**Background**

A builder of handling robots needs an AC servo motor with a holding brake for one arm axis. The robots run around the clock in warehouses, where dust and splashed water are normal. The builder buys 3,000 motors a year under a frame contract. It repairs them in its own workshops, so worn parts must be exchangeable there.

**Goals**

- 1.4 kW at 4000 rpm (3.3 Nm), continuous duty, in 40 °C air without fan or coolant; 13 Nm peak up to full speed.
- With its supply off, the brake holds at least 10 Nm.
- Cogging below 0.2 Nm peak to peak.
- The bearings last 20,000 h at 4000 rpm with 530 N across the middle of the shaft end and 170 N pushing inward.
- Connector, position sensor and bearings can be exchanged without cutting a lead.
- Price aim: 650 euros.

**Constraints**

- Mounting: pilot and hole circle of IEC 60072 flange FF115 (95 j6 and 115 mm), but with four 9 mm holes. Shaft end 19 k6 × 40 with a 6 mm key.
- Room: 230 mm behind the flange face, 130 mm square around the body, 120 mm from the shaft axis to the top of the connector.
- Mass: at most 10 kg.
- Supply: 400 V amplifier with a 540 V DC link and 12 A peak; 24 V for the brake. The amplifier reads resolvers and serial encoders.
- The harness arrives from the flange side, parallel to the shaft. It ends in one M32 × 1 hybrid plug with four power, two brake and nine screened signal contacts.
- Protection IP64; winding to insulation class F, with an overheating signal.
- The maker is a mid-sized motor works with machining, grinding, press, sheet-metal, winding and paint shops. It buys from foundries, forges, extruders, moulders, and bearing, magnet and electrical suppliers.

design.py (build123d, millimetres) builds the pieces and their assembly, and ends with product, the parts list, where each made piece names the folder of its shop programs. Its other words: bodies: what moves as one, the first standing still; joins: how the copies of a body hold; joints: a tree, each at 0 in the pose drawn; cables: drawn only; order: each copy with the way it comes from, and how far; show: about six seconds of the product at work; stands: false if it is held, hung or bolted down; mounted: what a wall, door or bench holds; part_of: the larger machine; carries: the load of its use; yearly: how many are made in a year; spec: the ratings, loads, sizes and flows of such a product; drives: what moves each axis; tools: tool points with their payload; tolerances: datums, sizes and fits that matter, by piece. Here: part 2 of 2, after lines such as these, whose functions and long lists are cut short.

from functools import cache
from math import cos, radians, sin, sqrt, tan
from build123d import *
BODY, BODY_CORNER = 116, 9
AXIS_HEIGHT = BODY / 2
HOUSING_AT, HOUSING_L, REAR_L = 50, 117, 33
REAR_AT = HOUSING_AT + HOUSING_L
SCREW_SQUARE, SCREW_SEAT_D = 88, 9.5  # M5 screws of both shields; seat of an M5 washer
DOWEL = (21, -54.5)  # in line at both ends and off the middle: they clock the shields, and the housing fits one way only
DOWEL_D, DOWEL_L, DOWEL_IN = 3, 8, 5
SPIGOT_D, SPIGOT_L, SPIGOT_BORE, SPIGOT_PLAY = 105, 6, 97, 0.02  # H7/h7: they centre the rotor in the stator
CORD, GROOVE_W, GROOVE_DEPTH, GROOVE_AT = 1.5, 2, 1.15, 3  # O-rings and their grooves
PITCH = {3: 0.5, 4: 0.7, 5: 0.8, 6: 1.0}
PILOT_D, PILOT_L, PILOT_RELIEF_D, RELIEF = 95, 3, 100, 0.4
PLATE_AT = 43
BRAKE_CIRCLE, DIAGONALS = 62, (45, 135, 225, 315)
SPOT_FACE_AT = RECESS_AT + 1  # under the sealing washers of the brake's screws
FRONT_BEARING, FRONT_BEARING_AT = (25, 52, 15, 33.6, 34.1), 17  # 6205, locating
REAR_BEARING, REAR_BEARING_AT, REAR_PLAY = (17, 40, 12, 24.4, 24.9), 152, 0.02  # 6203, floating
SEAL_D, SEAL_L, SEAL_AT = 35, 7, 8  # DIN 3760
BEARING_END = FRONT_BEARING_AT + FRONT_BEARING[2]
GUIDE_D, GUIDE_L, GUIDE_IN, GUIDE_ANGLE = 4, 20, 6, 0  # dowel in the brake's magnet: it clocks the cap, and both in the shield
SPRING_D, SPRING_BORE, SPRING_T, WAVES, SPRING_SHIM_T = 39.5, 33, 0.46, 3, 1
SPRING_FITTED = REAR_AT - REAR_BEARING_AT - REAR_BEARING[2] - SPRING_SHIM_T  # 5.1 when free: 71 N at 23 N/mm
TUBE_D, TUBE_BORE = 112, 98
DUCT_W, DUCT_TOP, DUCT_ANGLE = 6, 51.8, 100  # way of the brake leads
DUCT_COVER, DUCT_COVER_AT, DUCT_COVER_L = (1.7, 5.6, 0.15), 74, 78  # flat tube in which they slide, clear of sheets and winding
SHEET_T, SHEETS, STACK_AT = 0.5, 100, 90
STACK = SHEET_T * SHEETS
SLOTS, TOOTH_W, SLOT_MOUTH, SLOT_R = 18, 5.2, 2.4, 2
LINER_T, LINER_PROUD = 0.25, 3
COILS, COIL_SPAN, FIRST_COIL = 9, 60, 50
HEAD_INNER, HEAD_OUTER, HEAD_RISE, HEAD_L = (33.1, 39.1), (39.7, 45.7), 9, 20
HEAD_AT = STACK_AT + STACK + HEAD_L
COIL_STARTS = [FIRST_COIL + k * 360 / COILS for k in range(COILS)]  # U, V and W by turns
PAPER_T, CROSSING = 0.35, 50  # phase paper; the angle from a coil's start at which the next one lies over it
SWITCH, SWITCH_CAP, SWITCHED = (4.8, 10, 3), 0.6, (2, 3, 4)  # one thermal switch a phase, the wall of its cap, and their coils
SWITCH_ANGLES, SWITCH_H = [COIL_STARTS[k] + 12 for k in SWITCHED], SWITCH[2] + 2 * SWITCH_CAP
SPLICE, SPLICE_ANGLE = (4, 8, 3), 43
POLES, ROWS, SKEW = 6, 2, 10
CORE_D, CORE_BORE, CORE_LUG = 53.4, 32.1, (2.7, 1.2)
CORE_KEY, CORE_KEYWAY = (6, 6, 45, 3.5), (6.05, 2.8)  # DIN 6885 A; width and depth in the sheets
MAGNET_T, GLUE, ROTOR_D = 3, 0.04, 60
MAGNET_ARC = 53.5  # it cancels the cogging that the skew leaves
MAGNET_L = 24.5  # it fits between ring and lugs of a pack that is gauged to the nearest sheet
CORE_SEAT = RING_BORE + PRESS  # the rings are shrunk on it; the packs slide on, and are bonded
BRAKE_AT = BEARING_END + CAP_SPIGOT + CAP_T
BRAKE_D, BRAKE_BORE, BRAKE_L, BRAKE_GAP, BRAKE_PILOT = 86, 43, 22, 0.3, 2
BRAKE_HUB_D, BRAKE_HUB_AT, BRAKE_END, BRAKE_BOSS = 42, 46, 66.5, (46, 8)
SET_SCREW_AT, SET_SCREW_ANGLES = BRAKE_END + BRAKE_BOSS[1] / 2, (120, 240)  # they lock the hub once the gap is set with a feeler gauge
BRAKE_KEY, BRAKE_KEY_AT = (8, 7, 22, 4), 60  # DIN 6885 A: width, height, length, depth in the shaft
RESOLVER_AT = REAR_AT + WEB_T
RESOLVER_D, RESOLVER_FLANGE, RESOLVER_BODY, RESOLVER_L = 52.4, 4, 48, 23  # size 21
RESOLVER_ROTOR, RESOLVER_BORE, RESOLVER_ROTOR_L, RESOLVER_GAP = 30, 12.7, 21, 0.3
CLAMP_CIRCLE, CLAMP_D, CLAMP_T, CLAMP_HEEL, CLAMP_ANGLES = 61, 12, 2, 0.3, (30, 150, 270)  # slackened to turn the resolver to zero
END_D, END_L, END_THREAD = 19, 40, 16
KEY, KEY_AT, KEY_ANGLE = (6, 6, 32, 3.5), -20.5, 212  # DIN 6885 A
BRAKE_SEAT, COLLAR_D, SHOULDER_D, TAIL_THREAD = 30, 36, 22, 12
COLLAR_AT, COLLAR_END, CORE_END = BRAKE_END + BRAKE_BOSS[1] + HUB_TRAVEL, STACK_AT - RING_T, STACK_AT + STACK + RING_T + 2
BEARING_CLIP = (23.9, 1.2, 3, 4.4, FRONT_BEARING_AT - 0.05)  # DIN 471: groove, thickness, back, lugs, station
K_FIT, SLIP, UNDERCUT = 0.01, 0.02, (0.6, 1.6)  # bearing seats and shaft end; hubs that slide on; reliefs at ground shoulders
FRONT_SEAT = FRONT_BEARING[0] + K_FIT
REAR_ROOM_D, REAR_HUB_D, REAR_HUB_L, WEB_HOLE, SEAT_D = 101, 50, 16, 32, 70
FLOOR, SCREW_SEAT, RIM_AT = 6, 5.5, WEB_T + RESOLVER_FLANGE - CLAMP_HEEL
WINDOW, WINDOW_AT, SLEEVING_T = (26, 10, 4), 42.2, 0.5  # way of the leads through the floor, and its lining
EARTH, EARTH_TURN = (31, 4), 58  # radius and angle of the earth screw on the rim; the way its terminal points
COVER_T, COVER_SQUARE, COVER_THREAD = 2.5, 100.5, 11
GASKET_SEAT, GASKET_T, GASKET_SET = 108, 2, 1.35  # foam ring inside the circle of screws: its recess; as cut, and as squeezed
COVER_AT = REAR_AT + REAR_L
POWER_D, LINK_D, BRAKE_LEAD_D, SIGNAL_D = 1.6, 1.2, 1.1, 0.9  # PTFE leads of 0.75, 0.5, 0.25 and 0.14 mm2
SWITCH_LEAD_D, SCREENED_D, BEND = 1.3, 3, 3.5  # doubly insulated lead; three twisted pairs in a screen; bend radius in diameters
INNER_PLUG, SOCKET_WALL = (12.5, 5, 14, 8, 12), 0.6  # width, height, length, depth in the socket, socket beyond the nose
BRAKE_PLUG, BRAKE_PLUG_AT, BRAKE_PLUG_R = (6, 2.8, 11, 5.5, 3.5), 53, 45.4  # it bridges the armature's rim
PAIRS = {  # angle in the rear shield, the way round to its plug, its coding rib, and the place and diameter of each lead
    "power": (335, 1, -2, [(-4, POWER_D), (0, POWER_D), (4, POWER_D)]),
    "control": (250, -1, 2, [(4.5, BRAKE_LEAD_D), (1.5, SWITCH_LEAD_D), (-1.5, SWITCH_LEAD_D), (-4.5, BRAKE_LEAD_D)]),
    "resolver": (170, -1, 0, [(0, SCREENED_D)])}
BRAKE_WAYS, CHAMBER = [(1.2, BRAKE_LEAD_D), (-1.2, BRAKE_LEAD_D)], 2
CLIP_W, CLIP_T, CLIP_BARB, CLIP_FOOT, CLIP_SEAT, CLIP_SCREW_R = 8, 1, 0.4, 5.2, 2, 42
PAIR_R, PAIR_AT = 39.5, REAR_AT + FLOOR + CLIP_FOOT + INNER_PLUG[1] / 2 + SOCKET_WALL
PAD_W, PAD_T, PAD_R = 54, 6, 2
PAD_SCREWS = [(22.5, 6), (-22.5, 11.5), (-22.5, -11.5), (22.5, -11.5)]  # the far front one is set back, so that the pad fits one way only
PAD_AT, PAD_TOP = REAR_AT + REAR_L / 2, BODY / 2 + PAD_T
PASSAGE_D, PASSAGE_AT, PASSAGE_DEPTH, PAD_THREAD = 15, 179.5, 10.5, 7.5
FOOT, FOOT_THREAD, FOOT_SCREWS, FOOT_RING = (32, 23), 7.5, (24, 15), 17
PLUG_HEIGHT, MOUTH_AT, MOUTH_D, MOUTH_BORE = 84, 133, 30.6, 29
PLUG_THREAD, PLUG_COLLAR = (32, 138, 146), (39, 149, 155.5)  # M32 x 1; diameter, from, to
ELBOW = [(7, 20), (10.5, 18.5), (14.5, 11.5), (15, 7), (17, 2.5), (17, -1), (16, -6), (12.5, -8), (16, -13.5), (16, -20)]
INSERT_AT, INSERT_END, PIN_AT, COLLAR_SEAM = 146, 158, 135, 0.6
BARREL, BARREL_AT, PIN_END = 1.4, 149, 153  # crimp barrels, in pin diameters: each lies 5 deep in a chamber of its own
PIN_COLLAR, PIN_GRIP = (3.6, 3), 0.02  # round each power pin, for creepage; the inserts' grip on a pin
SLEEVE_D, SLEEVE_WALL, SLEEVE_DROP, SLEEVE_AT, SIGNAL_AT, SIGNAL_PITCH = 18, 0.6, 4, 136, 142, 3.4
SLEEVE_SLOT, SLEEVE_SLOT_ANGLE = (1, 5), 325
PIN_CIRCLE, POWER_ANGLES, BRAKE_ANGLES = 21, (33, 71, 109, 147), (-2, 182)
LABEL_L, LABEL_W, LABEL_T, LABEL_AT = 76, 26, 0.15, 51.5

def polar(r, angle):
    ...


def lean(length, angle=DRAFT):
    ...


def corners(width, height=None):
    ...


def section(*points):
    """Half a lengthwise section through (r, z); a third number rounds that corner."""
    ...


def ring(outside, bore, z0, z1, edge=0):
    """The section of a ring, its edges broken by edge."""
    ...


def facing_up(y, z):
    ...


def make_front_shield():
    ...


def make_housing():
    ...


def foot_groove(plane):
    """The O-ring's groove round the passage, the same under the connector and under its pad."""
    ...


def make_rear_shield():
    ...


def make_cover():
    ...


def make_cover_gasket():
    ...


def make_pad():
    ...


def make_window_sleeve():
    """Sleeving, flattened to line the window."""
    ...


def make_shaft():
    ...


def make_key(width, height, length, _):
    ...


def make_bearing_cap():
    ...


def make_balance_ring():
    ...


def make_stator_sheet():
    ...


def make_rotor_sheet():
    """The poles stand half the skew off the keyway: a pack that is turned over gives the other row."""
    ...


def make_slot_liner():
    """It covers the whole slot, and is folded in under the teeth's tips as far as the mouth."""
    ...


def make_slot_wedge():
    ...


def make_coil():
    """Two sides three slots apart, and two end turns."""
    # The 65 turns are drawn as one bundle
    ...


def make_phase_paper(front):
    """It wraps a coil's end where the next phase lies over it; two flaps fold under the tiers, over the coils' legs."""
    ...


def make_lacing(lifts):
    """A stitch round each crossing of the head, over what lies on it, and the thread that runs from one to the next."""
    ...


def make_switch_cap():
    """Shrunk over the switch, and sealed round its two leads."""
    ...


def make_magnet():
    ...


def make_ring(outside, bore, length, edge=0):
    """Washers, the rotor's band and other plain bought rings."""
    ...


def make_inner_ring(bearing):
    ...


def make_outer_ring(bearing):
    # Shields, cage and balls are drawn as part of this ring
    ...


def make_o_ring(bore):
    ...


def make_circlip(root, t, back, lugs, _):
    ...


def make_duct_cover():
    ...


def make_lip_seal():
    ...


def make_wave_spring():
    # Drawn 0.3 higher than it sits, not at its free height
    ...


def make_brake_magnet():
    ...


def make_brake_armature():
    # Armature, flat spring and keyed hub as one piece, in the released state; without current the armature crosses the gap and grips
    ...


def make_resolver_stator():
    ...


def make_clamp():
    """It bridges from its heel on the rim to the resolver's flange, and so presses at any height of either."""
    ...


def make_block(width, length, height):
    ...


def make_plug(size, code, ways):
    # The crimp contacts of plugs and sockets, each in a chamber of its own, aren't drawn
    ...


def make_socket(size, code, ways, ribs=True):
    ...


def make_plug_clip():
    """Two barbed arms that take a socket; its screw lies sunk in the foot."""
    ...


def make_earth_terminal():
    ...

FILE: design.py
def make_connector_shell():
    """Threaded mouth, collar, ribbed elbow and foot. Its origin is the middle of the mouth."""
    (thread, t0, t1), (collar, c0, c1) = [(d / 2, a - MOUTH_AT, b - MOUTH_AT) for d, a, b in (PLUG_THREAD, PLUG_COLLAR)]
    foot, base, mouth = PASSAGE_AT - MOUTH_AT, PAD_TOP - PLUG_HEIGHT, MOUTH_D / 2
    end = foot + FOOT[1] / 2
    crests = [p for z in range(t0, t1) for p in ((thread - 0.5, z), (thread, z + 0.4), (thread, z + 0.6))]
    with BuildPart() as shell:
        with BuildSketch(Plane.XY.offset(c1)):
            Polygon(*ELBOW, *[(-x, y) for x, y in ELBOW[::-1]], align=None)
        extrude(amount=end - c1)
        # The foot begins behind the barrel
        with BuildSketch(Plane.XY.offset(c1)):
            with Locations((0, -16)):
                Rectangle(40, 16)
            Circle(mouth, mode=Mode.SUBTRACT)
        extrude(amount=foot - FOOT[1] / 2 - c1, mode=Mode.SUBTRACT)
        revolve(ring(2 * PAD_W, MOUTH_D, c1, c1 + COLLAR_SEAM), Axis.Z, mode=Mode.SUBTRACT)
        # The side ribs run out at the back
        with BuildSketch(facing_up(-8, end)):
            for side in (1, -1):
                Polygon((side * 18, 9), (side * 14.5, 0), (side * 18, 0), align=None)
        extrude(amount=20, mode=Mode.SUBTRACT)
        revolve(section((0, 0), (mouth - 0.3, 0), (mouth, 0.3), (mouth, t0), *crests, (thread - 0.5, t1), (mouth, t1), (mouth, t1 + 1), (thread, t1 + 1), (thread, c0),
                        (collar - 0.8, c0), (collar, c0 + 0.8), (collar, c1 - 0.8), (collar - 0.8, c1), (0, c1)), Axis.Z)
        revolve(section((0, 0), (MOUTH_BORE / 2, 0), (MOUTH_BORE / 2, INSERT_END - MOUTH_AT), (13, INSERT_END - MOUTH_AT), (13, foot - FOOT[1] / 2),
                        (11.8, foot - FOOT[1] / 2 + 1.2), (11.8, end - 2), (0, end - 2)), Axis.Z, mode=Mode.SUBTRACT)
        with Locations(facing_up(base, foot)):
            Cylinder(PASSAGE_D / 2, -base, align=(Align.CENTER, Align.CENTER, Align.MIN), mode=Mode.SUBTRACT)
            with Locations(corners(*FOOT_SCREWS)):
                Cylinder(3 / 2, FOOT_THREAD, align=(Align.CENTER, Align.CENTER, Align.MIN), mode=Mode.SUBTRACT)
        extrude(foot_groove(facing_up(base, foot)), GROOVE_DEPTH, mode=Mode.SUBTRACT)
        # Four ring marks in the foot's shoulders
        (x0, y0), (x1, y1) = ELBOW[-3:-1]
        for side in (1, -1):
            with BuildSketch(Plane((side * (x0 + x1) / 2, (y0 + y1) / 2, foot), (0, 0, 1), (side * (y0 - y1), x1 - x0, 0))):
                with GridLocations(FOOT_SCREWS[1] + 1, 0, 2, 1):
                    Circle(2.4)
                    Circle(1.7, mode=Mode.SUBTRACT)
            extrude(amount=-0.5, mode=Mode.SUBTRACT)
    return shell.part


POWER_PINS = [polar(PIN_CIRCLE / 2, a) for a in POWER_ANGLES]
BRAKE_PINS = [polar(PIN_CIRCLE / 2 + 0.5, a) for a in BRAKE_ANGLES]
SIGNAL_PINS = [(i * SIGNAL_PITCH, j * SIGNAL_PITCH - SLEEVE_DROP) for j in (-1, 0, 1) for i in (-1, 0, 1)]


def make_power_insert():
    with BuildPart() as insert:
        with BuildSketch():
            Circle(MOUTH_BORE / 2)
        extrude(amount=INSERT_END - MOUTH_AT)
        with BuildSketch():
            Circle(MOUTH_BORE / 2 - 0.6)
            with Locations((0, MOUTH_BORE / 2)):
                SlotOverall(5, 3.5, 90, mode=Mode.SUBTRACT)  # polarising key
        extrude(amount=INSERT_AT - MOUTH_AT, mode=Mode.SUBTRACT)
        with BuildSketch(Plane.XY.offset(INSERT_AT - MOUTH_AT)):
            with Locations(POWER_PINS):
                Circle(PIN_COLLAR[0] / 2)
        extrude(amount=-PIN_COLLAR[1])
        with Locations((0, -SLEEVE_DROP)):
            Hole(SLEEVE_D / 2)
        for d, pins in ((2, POWER_PINS), (1, BRAKE_PINS)):
            with Locations([(x, y, INSERT_END - MOUTH_AT) for x, y in pins]):
                CounterBoreHole((d - PIN_GRIP) / 2, BARREL * d / 2, INSERT_END - BARREL_AT)
    return insert.part


def make_signal_sleeve():
    with BuildPart() as sleeve:
        revolve(ring(SLEEVE_D, SLEEVE_D - 2 * SLEEVE_WALL, 0, INSERT_END - SLEEVE_AT), Axis.Z)
        with BuildSketch():
            with PolarLocations(SLEEVE_D / 2, 1, SLEEVE_SLOT_ANGLE):
                Rectangle(4 * SLEEVE_WALL, SLEEVE_SLOT[0])
        extrude(amount=SLEEVE_SLOT[1], mode=Mode.SUBTRACT)
    return sleeve.part


def make_signal_insert():
    with BuildPart() as insert:
        with BuildSketch():
            with Locations((0, -SLEEVE_DROP)):
                Circle(SLEEVE_D / 2 - SLEEVE_WALL)
        extrude(amount=INSERT_END - SIGNAL_AT)
        with Locations([(x, y, INSERT_END - SIGNAL_AT) for x, y in SIGNAL_PINS]):
            CounterBoreHole((1 - PIN_GRIP) / 2, BARREL / 2, INSERT_END - BARREL_AT)
    return insert.part


def make_pin(d):
    start, end, r = BARREL_AT - PIN_AT, PIN_END - PIN_AT, BARREL * d / 2
    with BuildPart() as pin:
        revolve(section((0, 0), (d / 2, 0, d * 0.4), (d / 2, start), (r, start), (r, end), (0, end)), Axis.Z)
    return pin.part


def make_label():
    with BuildPart() as label:
        revolve(ring(TUBE_D + 2 * LABEL_T, TUBE_D, 0, LABEL_L), Axis.Z)
        with BuildSketch(Plane((0, 0, LABEL_L / 2), (0, 0, 1), (-1, 0, 0))):
            RectangleRounded(LABEL_L, LABEL_W, 2)
        extrude(amount=BODY, mode=Mode.INTERSECT)
    return label.part


def make_cap_screw(d, length):
    """ISO 4762."""
    head, key = {3: (5.5, 2.5), 4: (7, 3), 5: (8.5, 4)}[d]
    with BuildPart() as screw:
        revolve(section((0, -length), (0.38 * d, -length), (d / 2, 0.12 * d - length), (d / 2, 0), (head / 2, 0), (head / 2, 0.9 * d), (head / 2 - 0.08 * d, d), (0, d)), Axis.Z)
        with BuildSketch(Plane.XY.offset(d)):
            RegularPolygon(key / 2, 6, major_radius=False)
        extrude(amount=-0.55 * d, mode=Mode.SUBTRACT)
    return screw.part


def make_sunk_screw(length):
    """ISO 10642 M3."""
    with BuildPart() as screw:
        revolve(section((0, -length), (1.2, -length), (1.5, 0.3 - length), (1.5, -1.86), (3.36, 0), (0, 0)), Axis.Z)
        with BuildSketch():
            RegularPolygon(1, 6, major_radius=False)
        extrude(amount=-1.3, mode=Mode.SUBTRACT)
    return screw.part


def make_set_screw():
    """ISO 4026 M5 x 8."""
    with BuildPart() as screw:
        revolve(section((0, -8), (1.9, -8), (2.5, -7.4), (2.5, 0), (0, 0)), Axis.Z)
        with BuildSketch():
            RegularPolygon(1.25, 6, major_radius=False)
        extrude(amount=-3, mode=Mode.SUBTRACT)
    return screw.part


def make_dowel(d, length):
    with BuildPart() as dowel:
        Cylinder(d / 2, length, align=(Align.CENTER, Align.CENTER, Align.MIN))
        chamfer(dowel.edges().filter_by(GeomType.CIRCLE), d / 10)
    return dowel.part


MOTOR = Location(Plane((0, 0, AXIS_HEIGHT), (0, 1, 0), (1, 0, 0)))
FORWARD, UPWARD = Rot(180, 0, 0), Rot(-90, 0, 0)


def at(station, x=0.0, y=0.0, turn=0.0):
    return MOTOR * Pos(x, y, station) * Rot(0, 0, turn)


def on_rotor(station, x=0.0, turn=0.0):
    return at(station, turn=KEY_ANGLE + turn) * Pos(x, 0, 0)


def in_pack(k):
    """A rotor sheet's place; the front pack lies turned over."""
    z = STACK_AT + k * SHEET_T
    return on_rotor(z + SHEET_T) * FORWARD if k < SHEETS // ROWS else on_rotor(z)


def in_clip(name):
    """A plug's nose: its leads leave toward the connector, and its latch faces the cover."""
    angle, way = PAIRS[name][:2]
    return at(PAIR_AT, *polar(PAIR_R, angle), angle) * Location(Plane((0, 0, 0), (-way, 0, 0), (0, way, 0)))


if __name__ == "__main__":
    stator_sheet, rotor_sheet, liner, wedge, coil, magnet = make_stator_sheet(), make_rotor_sheet(), make_slot_liner(), make_slot_wedge(), make_coil(), make_magnet()
    balance_ring, dowel, shield_ring = make_balance_ring(), make_dowel(DOWEL_D, DOWEL_L), make_o_ring(SPIGOT_D - 2 * CORD)
    shield_screw, brake_screw, cover_screw = make_cap_screw(5, 20), make_cap_screw(5, 30), make_cap_screw(4, 12)
    clamp, clamp_screw, sunk_screw, foot_ring = make_clamp(), make_cap_screw(3, 8), make_sunk_screw(12), make_o_ring(FOOT_RING + 0.5)
    lock_washer, seal_washer, washer = make_ring(9, 5.3, 0.6), make_ring(9, 5.1, 1), make_ring(7, 4.3, 0.5)
    power_pin, small_pin, set_screw, plug_clip = make_pin(2), make_pin(1), make_set_screw(), make_plug_clip()
    front_paper, rear_paper, switch, switch_cap = make_phase_paper(True), make_phase_paper(False), make_block(*SWITCH), make_switch_cap()
    switches = [(*polar(sum(HEAD_OUTER) / 2, a), a) for a in SWITCH_ANGLES]
    stitch, lifts = FIRST_COIL + CROSSING - 360 / COILS, [SWITCH_H if k in SWITCHED else POWER_D for k in range(COILS)]
    on_brake = at(BRAKE_PLUG_AT, *polar(BRAKE_PLUG_R, DUCT_ANGLE), DUCT_ANGLE - 90)
    slots = [FIRST_COIL + k * 360 / SLOTS for k in range(SLOTS)]
    rows = [(row - (ROWS - 1) / 2) * SKEW for row in range(ROWS)]
    clamps, brake_screws = [(*polar(CLAMP_CIRCLE / 2, a), a) for a in CLAMP_ANGLES], [polar(BRAKE_CIRCLE / 2, a) for a in DIAGONALS]
    front_seat, rear_seat, earth_at = PLATE_AT - 0.65, REAR_AT + SCREW_SEAT, REAR_AT + RIM_AT
    clamp_at, rotor_end = RESOLVER_AT + RESOLVER_FLANGE, RESOLVER_AT + RESOLVER_ROTOR_L
    assembly = Compound(children=[
        at(0) * make_front_shield(),  # Front shield-1
        at(HOUSING_AT) * make_housing(),  # Housing-1
        at(REAR_AT) * make_rear_shield(),  # Rear shield-1
        at(COVER_AT) * make_cover(),  # Cover-1
        at(COVER_AT - GASKET_SET) * make_cover_gasket(),  # Cover gasket-1
        at(PAD_AT, 0, PAD_TOP - PAD_T) * UPWARD * make_pad(),  # Connector pad-1
        at(LABEL_AT) * make_label(),  # Rating label-1
        *[at(z) * shield_ring for z in (HOUSING_AT + GROOVE_AT, REAR_AT - GROOVE_AT)],  # Shield O-ring
        *[at(z, *DOWEL) * dowel for z in (HOUSING_AT + DOWEL_IN - DOWEL_L, REAR_AT - DOWEL_IN)],  # Dowel
        *[at(z, *p) * lock_washer for z in (front_seat, rear_seat) for p in corners(SCREW_SQUARE)],  # Lock washer
        *[at(front_seat, *p) * FORWARD * shield_screw for p in corners(SCREW_SQUARE)],  # Front screw
        *[at(rear_seat + 0.6, *p) * shield_screw for p in corners(SCREW_SQUARE)],  # Rear screw
        *[at(COVER_AT + COVER_T, *p) * washer for p in corners(COVER_SQUARE)],  # Cover washer
        *[at(COVER_AT + COVER_T + 0.5, *p) * cover_screw for p in corners(COVER_SQUARE)],  # Cover screw
        *[at(STACK_AT + k * SHEET_T) * stator_sheet for k in range(SHEETS)],  # Stator sheet
        *[at(STACK_AT - LINER_PROUD, turn=a) * liner for a in slots],  # Slot liner
        *[at(STACK_AT - LINER_PROUD, turn=a) * wedge for a in slots],  # Slot wedge
        *[at(STACK_AT + STACK / 2, turn=a) * coil for a in COIL_STARTS],  # Coil
        *[at(STACK_AT, turn=a) * front_paper for a in COIL_STARTS],  # Front phase paper
        *[at(STACK_AT + STACK, turn=a) * rear_paper for a in COIL_STARTS],  # Rear phase paper
        at(STACK_AT, turn=stitch) * FORWARD * make_lacing([0] * COILS),  # Front lacing-1
        at(STACK_AT + STACK, turn=stitch) * make_lacing(lifts),  # Rear lacing-1
        *[at(HEAD_AT + SWITCH_CAP, *p) * switch for p in switches],  # Thermal switch
        *[at(HEAD_AT, *p) * switch_cap for p in switches],  # Switch cap
        at(HEAD_AT, *polar(sum(HEAD_INNER) / 2, SPLICE_ANGLE), SPLICE_ANGLE) * make_block(*SPLICE),  # Star splice-1
        at(DUCT_COVER_AT, *polar(DUCT_TOP - DUCT_COVER[0] / 2, DUCT_ANGLE), DUCT_ANGLE) * make_duct_cover(),  # Duct cover-1
        on_rotor(0) * make_shaft(),  # Shaft-1
        on_rotor(KEY_AT, END_D / 2 - KEY[3]) * make_key(*KEY),  # Drive key-1
        on_rotor(STACK_AT + STACK / 2, CORE_SEAT / 2 - CORE_KEY[3]) * make_key(*CORE_KEY),  # Rotor key-1
        *[in_pack(k) * rotor_sheet for k in range(SHEETS)],  # Rotor sheet
        *[on_rotor(STACK_AT + row * STACK / ROWS, turn=rows[row] + k * 360 / POLES) * magnet for row in range(ROWS) for k in range(POLES)],  # Magnet
        *[on_rotor(z) * balance_ring for z in (COLLAR_END, STACK_AT + STACK)],  # Balance ring
        on_rotor(STACK_AT) * make_ring(ROTOR_D, CORE_D + 2 * MAGNET_T, STACK),  # Rotor band-1
        at(SEAL_AT + SEAL_L) * FORWARD * make_lip_seal(),  # Lip seal-1
        on_rotor(BEARING_CLIP[-1]) * make_circlip(*BEARING_CLIP),  # Bearing circlip-1
        on_rotor(FRONT_BEARING_AT) * make_inner_ring(FRONT_BEARING),  # Front bearing inner-1
        at(FRONT_BEARING_AT) * make_outer_ring(FRONT_BEARING),  # Front bearing outer-1
        at(BEARING_END) * make_bearing_cap(),  # Bearing cap-1
        at(BRAKE_AT) * make_brake_magnet(),  # Brake magnet-1
        at(BRAKE_AT + GUIDE_IN - GUIDE_L, *polar(BRAKE_CIRCLE / 2, GUIDE_ANGLE)) * make_dowel(GUIDE_D, GUIDE_L),  # Brake dowel-1
        on_brake * make_socket(BRAKE_PLUG, 1, BRAKE_WAYS, ribs=False),  # Brake socket-1
        on_brake * make_plug(BRAKE_PLUG, 1, BRAKE_WAYS),  # Brake plug-1
        on_rotor(BRAKE_AT) * make_brake_armature(),  # Brake armature-1
        on_rotor(BRAKE_KEY_AT, BRAKE_SEAT / 2 - BRAKE_KEY[3]) * make_key(*BRAKE_KEY),  # Brake key-1
        *[on_rotor(SET_SCREW_AT, (BRAKE_SEAT - SLIP) / 2 + 8, a) * Rot(0, 90, 0) * set_screw for a in SET_SCREW_ANGLES],  # Hub screw
        *[at(SPOT_FACE_AT - 1, *p) * seal_washer for p in brake_screws],  # Sealing washer
        *[at(SPOT_FACE_AT - 1, *p) * FORWARD * brake_screw for p in brake_screws],  # Brake screw
        on_rotor(REAR_BEARING_AT) * make_inner_ring(REAR_BEARING),  # Rear bearing inner-1
        at(REAR_BEARING_AT) * make_outer_ring(REAR_BEARING),  # Rear bearing outer-1
        at(REAR_BEARING_AT + REAR_BEARING[2]) * make_ring(SPRING_D, SPRING_BORE, SPRING_SHIM_T),  # Spring shim-1
        at(REAR_AT - SPRING_FITTED) * make_wave_spring(),  # Wave spring-1
        at(RESOLVER_AT) * make_resolver_stator(),  # Resolver stator-1
        on_rotor(RESOLVER_AT) * make_ring(RESOLVER_ROTOR, RESOLVER_BORE, RESOLVER_ROTOR_L, 0.3),  # Resolver rotor-1
        on_rotor(rotor_end) * make_ring(15, 5.3, 2),  # Resolver washer-1
        on_rotor(rotor_end + 2) * make_cap_screw(5, 12),  # Resolver screw-1
        *[at(clamp_at, *p) * clamp for p in clamps],  # Resolver clamp
        *[at(clamp_at + CLAMP_T, *p) * clamp_screw for p in clamps],  # Clamp screw
        at(earth_at, *polar(*EARTH), EARTH_TURN) * make_earth_terminal(),  # Earth terminal-1
        at(earth_at + 0.8, *polar(*EARTH)) * make_ring(8, 4.3, 0.8),  # Earth washer-1
        at(earth_at + 1.6, *polar(*EARTH)) * make_cap_screw(4, 8),  # Earth screw-1
        *[at(REAR_AT + FLOOR, *polar(PAIR_R, a), a) * plug_clip for a, *_ in PAIRS.values()],  # Plug clip
        *[at(REAR_AT + FLOOR + CLIP_SEAT, *polar(CLIP_SCREW_R, a)) * clamp_screw for a, *_ in PAIRS.values()],  # Clip screw
        in_clip("power") * make_socket(INNER_PLUG, *PAIRS["power"][2:]),  # Power socket-1
        in_clip("power") * make_plug(INNER_PLUG, *PAIRS["power"][2:]),  # Power plug-1
        in_clip("control") * make_socket(INNER_PLUG, *PAIRS["control"][2:]),  # Control socket-1
        in_clip("control") * make_plug(INNER_PLUG, *PAIRS["control"][2:]),  # Control plug-1
        in_clip("resolver") * make_socket(INNER_PLUG, *PAIRS["resolver"][2:]),  # Resolver socket-1
        in_clip("resolver") * make_plug(INNER_PLUG, *PAIRS["resolver"][2:]),  # Resolver plug-1
        at(REAR_AT) * make_window_sleeve(),  # Window sleeve-1
        at(PASSAGE_AT, 0, BODY / 2 - PASSAGE_DEPTH) * UPWARD * make_ring(PASSAGE_D, PASSAGE_D - 2 * SLEEVING_T, 18),  # Passage sleeve-1
        *[at(PAD_AT - y, x, PAD_TOP - 0.04) * UPWARD * sunk_screw for x, y in PAD_SCREWS],  # Pad screw
        *[at(PASSAGE_AT + z, x, PAD_TOP - PAD_T + 0.04) * Rot(90, 0, 0) * sunk_screw for x, z in corners(*FOOT_SCREWS)],  # Connector screw
        *[at(PASSAGE_AT, 0, y) * UPWARD * foot_ring for y in (PAD_TOP + GROOVE_DEPTH / 2, (BODY - GROOVE_DEPTH) / 2)],  # Connector O-ring
        at(MOUTH_AT, 0, PLUG_HEIGHT) * make_connector_shell(),  # Connector shell-1
        at(MOUTH_AT, 0, PLUG_HEIGHT) * make_power_insert(),  # Power insert-1
        at(SLEEVE_AT, 0, PLUG_HEIGHT - SLEEVE_DROP) * make_signal_sleeve(),  # Signal sleeve-1
        at(SIGNAL_AT, 0, PLUG_HEIGHT) * make_signal_insert(),  # Signal insert-1
        *[at(PIN_AT, x, PLUG_HEIGHT + y) * power_pin for x, y in POWER_PINS],  # Power pin
        *[at(PIN_AT, x, PLUG_HEIGHT + y) * small_pin for x, y in BRAKE_PINS + SIGNAL_PINS],  # Signal pin
    ])

BLACK, CONNECTOR = "#26242a paint", "angled hybrid connector M32 x 1, 4 power 630 V 20 A + 2 brake + 9 screened signal pins"
BRAKE, RESOLVER = "permanent-magnet holding brake 24 V 18 W 12 Nm, 86 x 38", "resolver size 21, 2-pole, hollow shaft 12.7, 7 V 10 kHz"
THERMAL = "thermal switch, normally closed, opens at 145 C, 250 V 2.5 A, in a sealed cap: reinforced insulation, tested at 4 kV"
POWER_PAIR, CONTROL_PAIR, RESOLVER_PAIR = [f"latching keyed wire-to-wire connector, {kind}, 150 C" for kind in ("3-pole 630 V 13 A", "4-pole 250 V 5 A", "6-pole and screen, 50 V 1 A")]
PAPER, LACING = "phase insulation, aramid-polyimide paper 0.35, class H", "braided aramid lacing tape 2.5 x 0.3, class H"


def bought(name, material, grams, finish=None, **more):
    return {"bought": name, "material": material, "grams": grams, **({"finish": finish} if finish else {}), **more}


def thread(d, start, end):
    return {"male": False, "d": d, "pitch": PITCH[d], "from": list(start), "to": list(end)}


FOOT_BASE, FOOT_AT = PAD_TOP - PLUG_HEIGHT, PASSAGE_AT - MOUTH_AT
PIECES = {
    "Front shield": {"folder": "front_shield", "material": "aluminium A356", "finish": BLACK},
    "Housing": {"folder": "housing", "material": "aluminium 6063-T6", "finish": BLACK},
    "Rear shield": {"folder": "rear_shield", "material": "aluminium A356", "finish": BLACK},
    "Cover": {"folder": "cover", "material": "steel DC01", "finish": BLACK},
    "Cover gasket": {"folder": "cover_gasket", "material": "foam", "finish": "black rubber"},  # closed-cell silicone sponge, good to 200 C, self-adhesive on the shield's side
    "Connector pad": {"folder": "connector_pad", "material": "aluminium 6061-T6", "finish": BLACK},
    "Shaft": {"folder": "shaft", "material": "steel C45", "finish": "polished steel"},
    "Stator sheet": {"folder": "stator_sheet", "material": "electrical steel M400-50A", "finish": "steel"},
    "Rotor sheet": {"folder": "rotor_sheet", "material": "electrical steel M400-50A", "finish": "steel"},
    "Balance ring": {"folder": "balance_ring", "material": "brass C360", "finish": "brass"},
    "Bearing cap": {"folder": "bearing_cap", "material": "free-cutting steel 11SMnPb30", "finish": "blackened steel"},
    "Coil": bought("enamelled copper winding wire 0.8, grade 2, class H, 65 turns", "copper", 72, "copper"),
    "Slot liner": bought("slot liner, aramid paper 0.25, class H", "aramid paper", 0.4, "#e8dcc0 plastic"),
    "Slot wedge": bought("slot closure, formed aramid paper 0.35, class H", "aramid paper", 0.2, "#b8a060 plastic", flexible=True),
    "Front phase paper": bought(PAPER, "aramid paper", 0.2, "#e8dcc0 plastic", flexible=True),
    "Rear phase paper": bought(PAPER, "aramid paper", 0.2, "#e8dcc0 plastic", flexible=True),
    "Front lacing": bought(LACING, "aramid cord", 0.5, "white plastic"),
    "Rear lacing": bought(LACING, "aramid cord", 0.6, "white plastic"),
    "Duct cover": bought("flat polyimide sleeving 5.6 x 1.7 x 0.15, class H", "polyimide", 0.2, "#c8862c plastic"),
    "Window sleeve": bought("insulating sleeving 20 x 0.5, silicone on glass braid, class H", "silicone", 0.4, "#a8452c rubber"),
    "Passage sleeve": bought("insulating sleeving 14 x 0.5, silicone on glass braid, class H", "silicone", 0.6, "#a8452c rubber"),
    "Thermal switch": bought(THERMAL, "steel", 1, "steel"),
    "Switch cap": bought(THERMAL, "aramid paper", 0.2, "white plastic"),
    "Star splice": bought("insulated crimp splice 1.5 mm2", "copper", 1, "blue plastic"),
    "Magnet": bought(f"NdFeB arc magnet N38SH, R29.7 x R26.7 x {MAGNET_L}, {MAGNET_ARC} degrees, magnetised parallel", "NdFeB", 14.5, "nickel"),
    "Rotor band": bought("glass banding tape 0.3, resin-impregnated, class H", "glass fibre tape", 5, "#c9c08a plastic"),
    "Brake magnet": bought(BRAKE, "steel", 720, "zinc steel",
                           threads=[thread(5, (*polar(BRAKE_CIRCLE / 2, a), 0), (*polar(BRAKE_CIRCLE / 2, a), 8)) for a in DIAGONALS]),
    "Brake armature": bought(BRAKE, "steel", 330, "blackened steel",
                             threads=[thread(5, *[(*polar(d / 2, a), SET_SCREW_AT - BRAKE_AT) for d in (BRAKE_BOSS[0], BRAKE_SEAT)]) for a in SET_SCREW_ANGLES]),
    "Brake socket": bought("latching keyed socket, 2-pole 50 V 3 A, 150 C", "PPS-GF40", 0.3, "black plastic"),
    "Brake plug": bought("latching keyed plug, 2-pole 50 V 3 A, 150 C", "PPS-GF40", 0.3, "white plastic"),
    "Power socket": bought(POWER_PAIR, "PPS-GF40", 2, "black plastic"),
    "Power plug": bought(POWER_PAIR, "PPS-GF40", 1.5, "black plastic"),
    "Control socket": bought(CONTROL_PAIR, "PPS-GF40", 2, "white plastic"),
    "Control plug": bought(CONTROL_PAIR, "PPS-GF40", 1.5, "white plastic"),
    "Resolver socket": bought(RESOLVER_PAIR, "PPS-GF40", 2, "grey plastic"),
    "Resolver plug": bought(RESOLVER_PAIR, "PPS-GF40", 1.5, "grey plastic"),
    "Plug clip": bought("screw-on holding clip 14 x 6", "PA6-GF30 V0", 0.7, "black plastic"),
    "Resolver stator": bought(RESOLVER, "steel", 160, "aluminium"),
    "Resolver rotor": bought(RESOLVER, "steel", 80, "copper"),
    "Resolver clamp": bought("synchro clamp with heel, 12 x 3.2 x 2, hardened", "steel C45", 1.7, "blackened steel"),
    "Resolver washer": bought("heavy washer DIN 7349 5.3 x 15 x 2, 200 HV", "steel", 2.4, "zinc steel"),
    "Front bearing inner": {"bought": "BEARING 6205"},  # both bearings are 2Z with C3 clearance, greased for life with polyurea grease for 160 C
    "Front bearing outer": {"bought": "BEARING 6205"},
    "Rear bearing inner": {"bought": "BEARING 6203"},
    "Rear bearing outer": {"bought": "BEARING 6203"},
    "Lip seal": bought("radial shaft seal DIN 3760 A 25 x 35 x 7, FKM", "rubber FKM", 6, "#6b3f2a rubber"),  # lip outward, packed with grease
    "Wave spring": bought("bearing preload wave spring for a 40 bore, 0.46 thick, 3 waves, 5.1 free, 71 N at 2", "spring steel", 1.4, "blackened steel", flexible=True),
    "Spring shim": bought("bearing shim ring 33 x 39.5 x 1", "spring steel", 2.9, "steel"),
    "Bearing circlip": bought("circlip DIN 471 25 x 1.2", "spring steel", 1.9, "blackened steel", flexible=True),
    "Drive key": bought("parallel key DIN 6885 A 6 x 6 x 32", "steel C45", 8.7, "steel"),
    "Brake key": bought("parallel key DIN 6885 A 8 x 7 x 22", "steel C45", 8.9, "steel"),
    "Rotor key": bought("parallel key DIN 6885 A 6 x 6 x 45", "steel C45", 12.3, "steel"),
    "Shield O-ring": {"bought": "ORING 102x1.5", "material": "rubber FKM"},
    "Connector O-ring": {"bought": "ORING 17.5x1.5", "material": "rubber FKM"},
    "Dowel": {"bought": "ISO2338 3x8"},
    "Brake dowel": {"bought": "ISO2338 4x20"},
    "Front screw": {"bought": "ISO4762 M5x20", "finish": BLACK},
    "Lock washer": bought("ribbed lock washer 5.3 x 9 x 0.6", "spring steel", 0.2, BLACK),
    "Rear screw": {"bought": "ISO4762 M5x20"},
    "Sealing washer": bought("sealing washer DIN 7603 5 x 9 x 1", "aluminium", 0.1, "aluminium"),
    "Cover screw": {"bought": "ISO4762 M4x12", "finish": BLACK},
    "Cover washer": bought("ribbed lock washer 4.3 x 7 x 0.5", "spring steel", 0.1, BLACK),  # it bites through the paint and earths the cover
    # Screws without a lock washer have a locking patch, DIN 267-28, under the plain screw's name
    "Brake screw": {"bought": "ISO4762 M5x30", "finish": "#8c2a1c paint"},  # 3 N m, marked with lacquer
    "Resolver screw": {"bought": "ISO4762 M5x12"},  # 2 N m
    "Hub screw": {"bought": "ISO4026 M5x8"},
    "Clamp screw": {"bought": "ISO4762 M3x8"},
    "Clip screw": {"bought": "ISO4762 M3x8"},
    "Earth screw": {"bought": "ISO4762 M4x8"},
    "Earth washer": bought("toothed lock washer DIN 6798 A 4.3", "spring steel", 0.2, "zinc steel"),
    "Earth terminal": bought("crimp ring terminal M4, 1 mm2", "copper", 1, "tin"),
    "Pad screw": {"bought": "ISO10642 M3x12", "finish": BLACK},
    "Connector screw": {"bought": "ISO10642 M3x12"},
    "Connector shell": bought(CONNECTOR, "zinc", 160, "chrome",
                              threads=[thread(3, (x, FOOT_BASE, FOOT_AT + z), (x, FOOT_BASE + FOOT_THREAD, FOOT_AT + z)) for x, z in corners(*FOOT_SCREWS)]),
    "Power insert": bought(CONNECTOR, "PBT-GF30 V0", 8, "#5a1020 plastic"),
    "Signal sleeve": bought(CONNECTOR, "brass", 8, "nickel"),
    "Signal insert": bought(CONNECTOR, "PBT-GF30 V0", 6, "#f2ead8 plastic"),
    "Power pin": bought(CONNECTOR, "brass", 0.6, "gold"),
    "Signal pin": bought(CONNECTOR, "brass", 0.15, "gold"),
    "Rating label": bought("self-adhesive polyester label 76 x 26", "PET", 0.4, "white plastic"),
}


def copies(name, count):
    return [f"{name}-{k + 1}" for k in range(count)]


def world(x, y, station):
    return [round(station, 3), round(x, 3), round(y + AXIS_HEIGHT, 3)]


PHASES, BRAKE_POLES = ("black", "brown", "grey"), ("red", "blue")

def lead(d, colour, *way):
    """A wire along the corners of way (x, y, station), bent at BEND diameters' radius."""
    way, stops = [Vector(world(*p)) for p in way], []
    runs = [(b - a).normalized() for a, b in zip(way, way[1:])]
    for corner, before, after in zip(way[1:], runs, runs[1:]):
        reach = lean(BEND * d, before.get_angle(after) / 2)
        stops += [(corner - before * reach, before), (corner + after * reach, after)]
    stops = [(way[0], runs[0]), *stops, (way[-1], runs[-1])]
    return {"d": d, "finish": f"{colour} plastic", "through": [["frame", list(p), list(run)] for p, run in stops]}


def around(start, end, station, step=15):
    """Corners round the axis, from one (radius, angle) to another."""
    (r0, a0), (r1, a1) = start, end
    count = max(round(abs(a1 - a0) / step), 1)
    return [(*polar(r0 + (r1 - r0) * k / count, a0 + (a1 - a0) * k / count), station) for k in range(count + 1)]


def beside(r, angle, along, station):
    """A point on the tangent at (r, angle)."""
    return tuple(Vector(r, along, station).rotate(Axis.Z, angle))


def by_pair(name, k, z, lift=0):
    """On the line of a pair's lead k, z from the plug's nose."""
    angle, way, _, ways = PAIRS[name]
    return beside(PAIR_R - way * ways[k][0], angle, way * z, PAIR_AT + lift)


def lane(name, k, start, end, lift=0):
    r = PAIR_R - PAIRS[name][1] * PAIRS[name][3][k][0]
    return around((r, start), (r, end), PAIR_AT + lift, 22)


def into_socket(name, k, lift):
    """The service loop: over the pair, down, and back into the socket."""
    back = -INNER_PLUG[4]
    return [by_pair(name, k, 8, lift), by_pair(name, k, back - 6.5, lift), by_pair(name, k, back - 6.5), by_pair(name, k, back + CHAMBER)]


def into_plug(name, k, straight=3):
    return [by_pair(name, k, INNER_PLUG[2] + straight), by_pair(name, k, INNER_PLUG[2] - CHAMBER)]


def from_pin(pin, x, station, low):
    """Out of a pin's crimp barrel, and down through the pad at x and station."""
    px, py = pin[0], PLUG_HEIGHT + pin[1]
    return [(px, py, PIN_END), (px, py, INSERT_END + 3), (x, py, station), (x, low, station)]


def stator_leads():
    inner, outer, on_head, on_links = sum(HEAD_INNER) / 2, sum(HEAD_OUTER) / 2, HEAD_AT + POWER_D / 2, HEAD_AT + LINK_D / 2
    ends, wires = [a + COIL_SPAN - 2 for a in COIL_STARTS], []
    runs = (around((42, 48), (42, 62), on_head), [(0, 43, on_head)], around((41, 128), (40.5, 90), on_head))
    for k, (colour, run, (x, y), lift) in enumerate(zip(PHASES, runs, ((10.6, 42.2), (7.4, 45), (10.2, 44.6)), (12, 16, 14))):
        wires.append(lead(POWER_D, colour, *run, (x, y, on_head), (x, y, PAIR_AT + lift), *lane("power", k, 52, 8, lift), *into_socket("power", k, lift)))
    # Coil to coil within each phase, and the three last ends to the star point
    wires += [lead(LINK_D, "#b87333", *around((inner - 1.5, a), (inner + 1.9, a + 44), on_links), (*polar(outer - 1.7, b - 2), on_links)) for a, b in zip(ends, COIL_STARTS[3:])]
    wires += [lead(LINK_D, "#b87333", *around((inner + dr, a - 360), (inner + dr, SPLICE_ANGLE + side * 6.3), on_links))
              for a, dr, side in zip(ends[-3:], (-0.8, 0.8, 0), (-1, -1, 1))]
    # The three thermal switches in series
    level, high, tip = HEAD_AT + SWITCH_H / 2, HEAD_AT + SWITCH_H - SWITCH_LEAD_D / 2, SWITCH[1] / 2
    first, last = SWITCH_ANGLES[0], SWITCH_ANGLES[-1]
    wires += [lead(SWITCH_LEAD_D, "white", *[beside(outer, *p, level) for p in ((a, tip), (a, tip + 3), (b, -tip - 3), (b, -tip))]) for a, b in zip(SWITCH_ANGLES, SWITCH_ANGLES[1:])]
    out = [beside(outer, first, -tip, level), beside(outer, first, -tip - 3, level), (*polar(44.3, 118), high - 0.6), (-10.3, 42.6, high - 0.6)]
    back = [beside(outer, last, tip, level), beside(outer, last, tip + 6.5, level), beside(32, last, tip + 6.5, high), *around((35.5, last - 6), (35.5, 125), high, 20), (-7.6, 42, high)]
    for k, run in ((1, out), (2, back)):
        wires.append(lead(SWITCH_LEAD_D, "white", *run, (*run[-1][:2], PAIR_AT + 10.5), *lane("control", k, 130, 218, 10.5), *into_socket("control", k, 10.5)))
    return wires


def brake_leads():
    wires, duct, lift = [], DUCT_TOP - DUCT_COVER[0] / 2, 13.5
    socket, plug = BRAKE_PLUG_AT - BRAKE_PLUG[4], BRAKE_PLUG_AT + BRAKE_PLUG[2]
    coil = [(BRAKE_D / 2, socket - 6), (BRAKE_PLUG_R, socket - 2.5), (BRAKE_PLUG_R, socket + CHAMBER)]
    through = [(BRAKE_PLUG_R, plug - CHAMBER), (BRAKE_PLUG_R, plug + 3), (duct, plug + 6), (duct, DUCT_COVER_AT + DUCT_COVER_L + 1.5), (47.6, HEAD_AT - 1),
               (47.4, HEAD_AT + 2), (45.4, HEAD_AT + 5), (45.4, PAIR_AT + lift)]
    for colour, (side, _), k in zip(BRAKE_POLES, BRAKE_WAYS, (0, 3)):
        wires.append(lead(BRAKE_LEAD_D, colour, *[beside(r, DUCT_ANGLE, side, z) for r, z in coil]))
        wires.append(lead(BRAKE_LEAD_D, colour, *[beside(r, DUCT_ANGLE, side, z) for r, z in through], *lane("control", k, 130, 218, lift), *into_socket("control", k, lift)))
    return wires


def connector_tails():
    """From the connector's pins to the three plugs and the earth screw."""
    earth, *phases = POWER_PINS
    wires = [lead(POWER_D, colour, *from_pin(pin, *way), *lane("power", k, 52, 18), *into_plug("power", k))
             for k, (colour, pin, way) in enumerate(zip(PHASES, phases, ((4.4, 182.6, 39.5), (2, 184.6, 37), (-1, 184.9, 34))))]
    barrel, out = [Vector(*polar(*EARTH), REAR_AT + RIM_AT + 1.6) + polar(reach, EARTH_TURN) for reach in (11, 18)]
    wires.append(lead(POWER_D, "#8fb82a", *from_pin(earth, 5, 177.2, 39.5), (*polar(42, 52), out.Z), out, barrel))
    control = ((BRAKE_POLES[0], BRAKE_PINS[1], -5, 39.7), ("white", SIGNAL_PINS[6], -2.8, 38.2), ("white", SIGNAL_PINS[7], -1.2, 36.7), (BRAKE_POLES[1], BRAKE_PINS[0], 0.8, 35.2))
    for k, (colour, pin, x, low) in enumerate(control):
        wires.append(lead(SIGNAL_D if colour == "white" else BRAKE_LEAD_D, colour, *from_pin(pin, x, 180.5, low), *lane("control", k, 128, 208, 6.5), *into_plug("control", k, 2)))
    # The resolver's six cores leave their screen just behind the insert
    middle, split_at = PLUG_HEIGHT - SLEEVE_DROP - SIGNAL_PITCH / 2, INSERT_END + 8
    for colour, (x, y) in zip(("red", "black", "yellow", "blue", "orange", "white"), SIGNAL_PINS):
        y, close = y + PLUG_HEIGHT, SIGNAL_D / SIGNAL_PITCH
        core = (x * close, middle + (y - middle) * close)
        wires.append(lead(SIGNAL_D, colour, (x, y, PIN_END), (x, y, INSERT_END + 1.5), (*core, split_at - 1.5), (*core, split_at)))
    # The screen's drain wire goes to the last pin
    x, y = SIGNAL_PINS[-1][0], SIGNAL_PINS[-1][1] + PLUG_HEIGHT
    wires.append(lead(SIGNAL_D, "green", (x, y, PIN_END), (x, y, INSERT_END + 1.5), (SCREENED_D / 2, middle + SIGNAL_D, split_at)))
    wires.append(lead(SCREENED_D, "grey", (0, middle, split_at), (0, middle, 177), (0, 37, 177), *into_plug("resolver", 0, 8)))
    return wires


def resolver_lead():
    """It lies a quarter turn round the stator, as slack for zeroing and for its plug."""
    angle, body = PAIRS["resolver"][0], RESOLVER_BODY / 2
    return lead(SCREENED_D, "grey", (*polar(body, angle + 132), PAIR_AT), *around((body + 4, angle + 118), (body + 3.5, angle + 88), PAIR_AT, 30), beside(14, angle, 24, PAIR_AT),
                by_pair("resolver", 0, -23), by_pair("resolver", 0, CHAMBER - INNER_PLUG[4]))


def put(names, way=None, travel=None, **more):
    return {"put": [names] if isinstance(names, str) else names, **({"from": way, "travel": travel} if way else {}), **more}


FRONT, REAR, ABOVE, BELOW = [-1, 0, 0], [1, 0, 0], [0, 0, 1], [0, 0, -1]
KEY_SIDE = [0, *polar(1, KEY_ANGLE)]
STATOR_SHEETS, ROTOR_SHEETS, MAGNETS = copies("Stator sheet", SHEETS), copies("Rotor sheet", SHEETS), copies("Magnet", POLES * ROWS)
LINERS, WEDGES, WINDING = copies("Slot liner", SLOTS), copies("Slot wedge", SLOTS), copies("Coil", COILS)
SMALL_PINS = copies("Signal pin", len(BRAKE_PINS + SIGNAL_PINS))
PACKS = [ROTOR_SHEETS[row * SHEETS // ROWS:(row + 1) * SHEETS // ROWS] for row in range(ROWS)]
PAPERS, SWITCHES, CAPS = copies("Front phase paper", COILS) + copies("Rear phase paper", COILS), copies("Thermal switch", 3), copies("Switch cap", 3)
PAIRED = [(name, f"{name.title()} socket-1", f"{name.title()} plug-1") for name in PAIRS]

FITS = {"105 h7": (-0.035, 0), "95 j6": (-0.009, 0.013), "40 G6": (0.009, 0.025), "25 k5": (0.002, 0.011), "19 k6": (0.002, 0.015), "17 k6": (0.001, 0.012)}  # ISO 286
RUN_OUT, RECHUCKED = 0.015, 0.03  # between seats that are cut in one chucking, and in two
ON_JOINT = (SPIGOT_D + BODY) / 4


def fit(d, z, size, **more):
    """A round seat that is drawn d across, and its ISO band."""
    band = [round(int(size.split()[0]) + limit - d, 3) for limit in FITS[size]] if size in FITS else size
    return {"at": [0, -d / 2, z], "size": band, **more}


def spigot_fits(face, way, *seats):
    """A shield's seats run true to its joint face and spigot, which has a land on each side of its O-ring."""
    lands = [fit(SPIGOT_D - SPIGOT_PLAY, face + way * (GROOVE_AT + side * GROOVE_W), "105 h7") for side in (-1, 1)]
    return {"datums": [[0, -ON_JOINT, face], lands[0]["at"]], "features": [*lands, *seats]}


product = {
    "name": "AC servo motor with brake",
    "yearly": 3000,
    "pieces": PIECES,
    "bodies": {
        "frame": ["Housing-1"],
        "rotor": ["Shaft-1", "Drive key-1", "Rotor key-1", *ROTOR_SHEETS, *MAGNETS, *copies("Balance ring", 2), "Rotor band-1", "Bearing circlip-1", "Front bearing inner-1",
                  "Brake armature-1", "Brake key-1", *copies("Hub screw", 2), "Rear bearing inner-1", "Resolver rotor-1", "Resolver washer-1", "Resolver screw-1"],
    },
    "joins": [
        # The sheets of each pack are bonded by their varnish. The stator is shrunk and bonded into the housing; lacing and impregnating resin hold the winding
        *[[a, b, "glue"] for pack in (STATOR_SHEETS, *PACKS) for a, b in zip(pack, pack[1:])],
        *[[sheet, "Housing-1", join] for sheet in STATOR_SHEETS for join in ("press", "glue")],
        *[[liner, STATOR_SHEETS[SHEETS // 2], "glue"] for liner in LINERS],
        *[[wedge, liner, "glue"] for wedge, liner in zip(WEDGES, LINERS)],
        *[[coil, LINERS[(2 * k + side) % SLOTS], "glue"] for k, coil in enumerate(WINDING) for side in (0, 3)],
        *[[paper, coil, "glue"] for paper, coil in zip(PAPERS, 2 * WINDING)],
        *[[lacing, coil, "tie"] for lacing in ("Front lacing-1", "Rear lacing-1") for coil in WINDING],
        *[[cap, WINDING[k], "glue"] for cap, k in zip(CAPS, SWITCHED)], ["Star splice-1", WINDING[-1], "glue"],
        # Bearings sit on k5 and k6 seats and keys in P9 ways; retaining compound holds the rotor's packs on their key and to the rings
        *[[part, "Shaft-1", "press"] for part in (*copies("Balance ring", 2), "Front bearing inner-1", "Rear bearing inner-1", "Drive key-1", "Brake key-1", "Rotor key-1")],
        *[[sheet, "Shaft-1", "glue"] for sheet in ROTOR_SHEETS],
        ["Balance ring-1", ROTOR_SHEETS[0], "glue"], ["Balance ring-2", ROTOR_SHEETS[-1], "glue"],
        *[[magnet, ROTOR_SHEETS[(2 * (k // POLES) + 1) * SHEETS // (2 * ROWS)], "glue"] for k, magnet in enumerate(MAGNETS)],
        *[["Rotor band-1", magnet, "glue"] for magnet in MAGNETS],
        ["Bearing circlip-1", "Shaft-1", "snap"], ["Brake dowel-1", "Brake magnet-1", "press"], ["Brake socket-1", "Brake magnet-1", "glue"], ["Brake plug-1", "Brake socket-1", "snap"],
        *[[part, socket, "snap"] for clip, (_, socket, plug) in zip(copies("Plug clip", 3), PAIRED) for part in (clip, plug)],
        ["Lip seal-1", "Front shield-1", "press"], ["Dowel-1", "Housing-1", "press"], ["Dowel-2", "Housing-1", "press"],
        ["Power insert-1", "Connector shell-1", "press"], ["Signal insert-1", "Signal sleeve-1", "press"],
        *[[part, "Power insert-1", "press"] for part in ("Signal sleeve-1", *copies("Power pin", 4), *SMALL_PINS[:2])],
        *[[pin, "Signal insert-1", "press"] for pin in SMALL_PINS[2:]],
        ["Rating label-1", "Housing-1", "glue"], ["Duct cover-1", "Housing-1", "glue"], ["Cover gasket-1", "Rear shield-1", "glue"],
        *[[sleeve, "Rear shield-1", "glue"] for sleeve in ("Window sleeve-1", "Passage sleeve-1")],  # neutral-curing (alkoxy) silicone adhesive
    ],
    "joints": [{"name": "shaft", "type": "hinge", "on": "frame", "moves": "rotor", "at": world(0, 0, FRONT_BEARING_AT), "axis": REAR}],
    "drives": [{"joint": "shaft", "by": ["Coil-1", "Magnet-1"], "rated": 3.3, "peak": 13, "speed": 24000, "brake": True}],
    "tools": [{"on": "Shaft-1", "at": world(0, 0, -END_L / 2), "payload_kg": 54}],
    # Supplies, all through the one connector from the amplifier, whose cabinet holds the fuses, the current limit and the stop circuit:
    #   U, V, W: 540 V link, 3.2 A, 12 A peak; power pins 2 to 4, black, brown and grey leads by the power plug to coils 1 to 3; coils in series by threes, in star
    #   Earth: power pin 1, green-yellow lead to its own screw in the rear shield; bare joint faces and lock washers carry it on to housing, flange, cover and connector
    #   Brake: 24 V, 0.75 A from the brake output; the two outer small pins, red and blue leads by the control plug, the housing's duct and the brake plug
    #   Thermal switches, one a phase, in series: 24 V, 10 mA to the trip input; two screened pins, white leads by the control plug
    #   Resolver: 7 V, 10 kHz, 50 mA; six screened pins for excitation, sine and cosine, and a screened cable by the resolver plug; a seventh takes its screen to the amplifier's earth
    # The power and control sockets pass the rear shield's window, and each plug the pad and the elbow, so that connector, resolver and both shields come off with no lead cut
    "cables": [*stator_leads(), *brake_leads(), resolver_lead(), *connector_tails()],
    "order": [
        # The wedges are drawn in behind the coils; the laced stator is impregnated with resin, and flash-tested
        {"group": "stator", "steps": [
            put(STATOR_SHEETS[0]), *[put(sheet, REAR, 10) for sheet in STATOR_SHEETS[1:]], put(LINERS, REAR, 60),
            put(WINDING, in_place="wound"), put(WEDGES, in_place="threaded"), put(PAPERS, in_place="threaded"),
            *[put([switch, cap], REAR, 10) for switch, cap in zip(SWITCHES, CAPS)], put("Star splice-1", REAR, 10), put(["Front lacing-1", "Rear lacing-1"], in_place="tied")]},
        *[{"group": f"pack {row + 1}", "steps": [put(pack[0]), *[put(sheet, REAR, 10) for sheet in pack[1:]]]} for row, pack in enumerate(PACKS)],
        # The balancing rings go on at 200 C. Without current the brake's magnet clings to its armature, and turns with the shaft
        {"group": "rotor", "steps": [
            put("Shaft-1"), put("Balance ring-1", REAR, 110), put("Rotor key-1", KEY_SIDE, 10), put("@pack 1", REAR, 105), put("@pack 2", REAR, 80), put("Balance ring-2", REAR, 55),
            *[put(magnet, [0, *polar(1, KEY_ANGLE + (k // POLES - 0.5) * SKEW + k * 360 / POLES)], 10) for k, magnet in enumerate(MAGNETS)],
            put("Rotor band-1", in_place="wound"), put("Brake key-1", KEY_SIDE, 10), put(["Brake magnet-1", "Brake armature-1"], FRONT, 120),
            put("Brake socket-1", [0, *polar(1, DUCT_ANGLE)], 10), put("Brake dowel-1", FRONT, 10), put("Bearing cap-1", FRONT, 80),
            put(["Front bearing inner-1", "Front bearing outer-1"], FRONT, 75),
            put("Bearing circlip-1", FRONT, 60), put(["Rear bearing inner-1", "Rear bearing outer-1"], REAR, 50)]},
        # The shaft is turned until the brake's dowel drops in. With the brake's screws tight, the gap lies open behind the spigot, and is set
        {"group": "drive end", "steps": [
            put("Front shield-1"), put("Lip seal-1", REAR, 50), put("Shield O-ring-1", REAR, 10), put("@rotor", REAR, 100),
            put(copies("Sealing washer", 4), FRONT, 20), put(copies("Brake screw", 4), FRONT, 50),
            *[put(f"Hub screw-{k + 1}", [0, *polar(1, KEY_ANGLE + a)], 15) for k, a in enumerate(SET_SCREW_ANGLES)], put("Brake plug-1", REAR, 10)]},
        {"group": "rear end", "steps": [
            put("Rear shield-1"), put("Shield O-ring-2", FRONT, 20), put("Window sleeve-1", FRONT, 20), put("Wave spring-1", FRONT, 20), put("Spring shim-1", FRONT, 20),
            put(copies("Plug clip", 3), REAR, 30), put(copies("Clip screw", 3), REAR, 35), put("Cover gasket-1", REAR, 10)]},
        # The contacts are crimped to their tails on the bench and latched into the inserts, which then go into the mouth, tails first
        {"group": "signal insert", "steps": [put("Signal insert-1"), put(SMALL_PINS[2:], REAR, 25), put("Signal sleeve-1", FRONT, 25)]},
        {"group": "inserts", "steps": [put("Power insert-1"), put(copies("Power pin", 4) + SMALL_PINS[:2], REAR, 25), put("@signal insert", REAR, 25)]},
        {"group": "connector", "steps": [
            put("Connector shell-1"), put("@inserts", FRONT, 30), put("Connector O-ring-1", BELOW, 10), put("Connector pad-1", BELOW, 10), put(copies("Connector screw", 4), BELOW, 15)]},
        # Each pair is mated outside the rear shield, on its service loop, and then pressed into its clip
        *[{"group": f"{name} pair", "steps": [put(socket), put(plug, [0, *polar(1, PAIRS[name][0] + 90 * PAIRS[name][1])], 10)]} for name, socket, plug in PAIRED],
        # The brake's leads lie in their sleeving before the stator closes the duct. They slide: drawn out in front, they are plugged in while the
        # drive end stands 40 off the housing, and are drawn back from the rear as it closes
        put("Housing-1"), put("Duct cover-1", REAR, 100), put("@stator", REAR, 100),
        put("Dowel-1", FRONT, 10), put("Dowel-2", REAR, 10), put("@drive end", FRONT, 155),
        # The front screws go in from the side, behind the flange; a ball-end driver reaches them through the flange's holes, 4 degrees off their axis
        *[put(f"{name}-{k + 1}", path=[[-out, 0, 0], [0, x / 2, y / 2]]) for name, out in (("Lock washer", 3), ("Front screw", 22)) for k, (x, y) in enumerate(corners(SCREW_SQUARE))],
        put("@rear end", REAR, 50), put(copies("Lock washer", 8)[4:], REAR, 35), put(copies("Rear screw", 4), REAR, 50),
        put(["Resolver stator-1", "Resolver rotor-1"], REAR, 35), put("Resolver washer-1", REAR, 15), put("Resolver screw-1", REAR, 25),
        put(copies("Resolver clamp", 3), REAR, 30), put(copies("Clamp screw", 3), REAR, 35),
        put("Passage sleeve-1", ABOVE, 15), put("Connector O-ring-2", ABOVE, 10), put("@connector", ABOVE, 20), put(copies("Pad screw", 4), ABOVE, 55),
        put("Earth terminal-1", REAR, 25), put("Earth washer-1", REAR, 25), put("Earth screw-1", REAR, 30), *[put(f"@{name} pair", REAR, 25) for name in PAIRS],
        put("Cover-1", REAR, 10), put(copies("Cover washer", 4), REAR, 10), put(copies("Cover screw", 4), REAR, 20),
        put("Drive key-1", KEY_SIDE, 10), put("Rating label-1", [0, -1, 0], 10),
    ],
    "tolerances": {
        "Housing": {"datums": [[0, -ON_JOINT, HOUSING_L], [0, -SPIGOT_D / 2, HOUSING_L - GROOVE_AT]],
                    "features": [fit(SPIGOT_D, HOUSING_L - GROOVE_AT, "H7"), fit(SPIGOT_D, GROOVE_AT, "H7", position=RECHUCKED)]},
        "Front shield": spigot_fits(HOUSING_AT, 1, fit(FRONT_BEARING[1], BEARING_END, "H7", position=RUN_OUT), fit(PILOT_D, -PILOT_L / 2, "95 j6")),
        "Rear shield": spigot_fits(0, -1, fit(REAR_BEARING[1] + REAR_PLAY, -REAR_HUB_L / 2, "40 G6", position=RUN_OUT)),
        "Shaft": {"features": [fit(END_D + K_FIT, -END_L / 2, "19 k6"), fit(FRONT_SEAT, FRONT_BEARING_AT + FRONT_BEARING[2] / 2, "25 k5"),
                               fit(REAR_BEARING[0] + K_FIT, REAR_BEARING_AT + REAR_BEARING[2] / 2, "17 k6")]},
    },
    "show": [{"move": {"shaft": 90}, "seconds": 1}, {"move": {"shaft": -180}, "seconds": 1.5}, {"move": {"shaft": 1440}, "seconds": 3.5, "steady": True}],
    "carries": [{"on": ["Shaft-1"], "newtons": 530}],
    "stands": False, "mounted": ["Front shield-1"], "part_of": "handling robot",
    "spec": {
        "grams": 8900,
        "size": [247, 116, 162], "volts": 400, "watts": 1400, "ip": 64,
        "mates": [["Front shield-1", "PCD 115"]],
        "loads": [{"on": "Shaft-1", "newtons": 530, "way": BELOW, "at": world(0, 0, -END_L / 2)},
                  {"on": "Shaft-1", "newtons": 170, "way": REAR, "at": world(0, 0, -END_L)}, {"joint": "shaft", "newton_metres": 13}],
    },
}
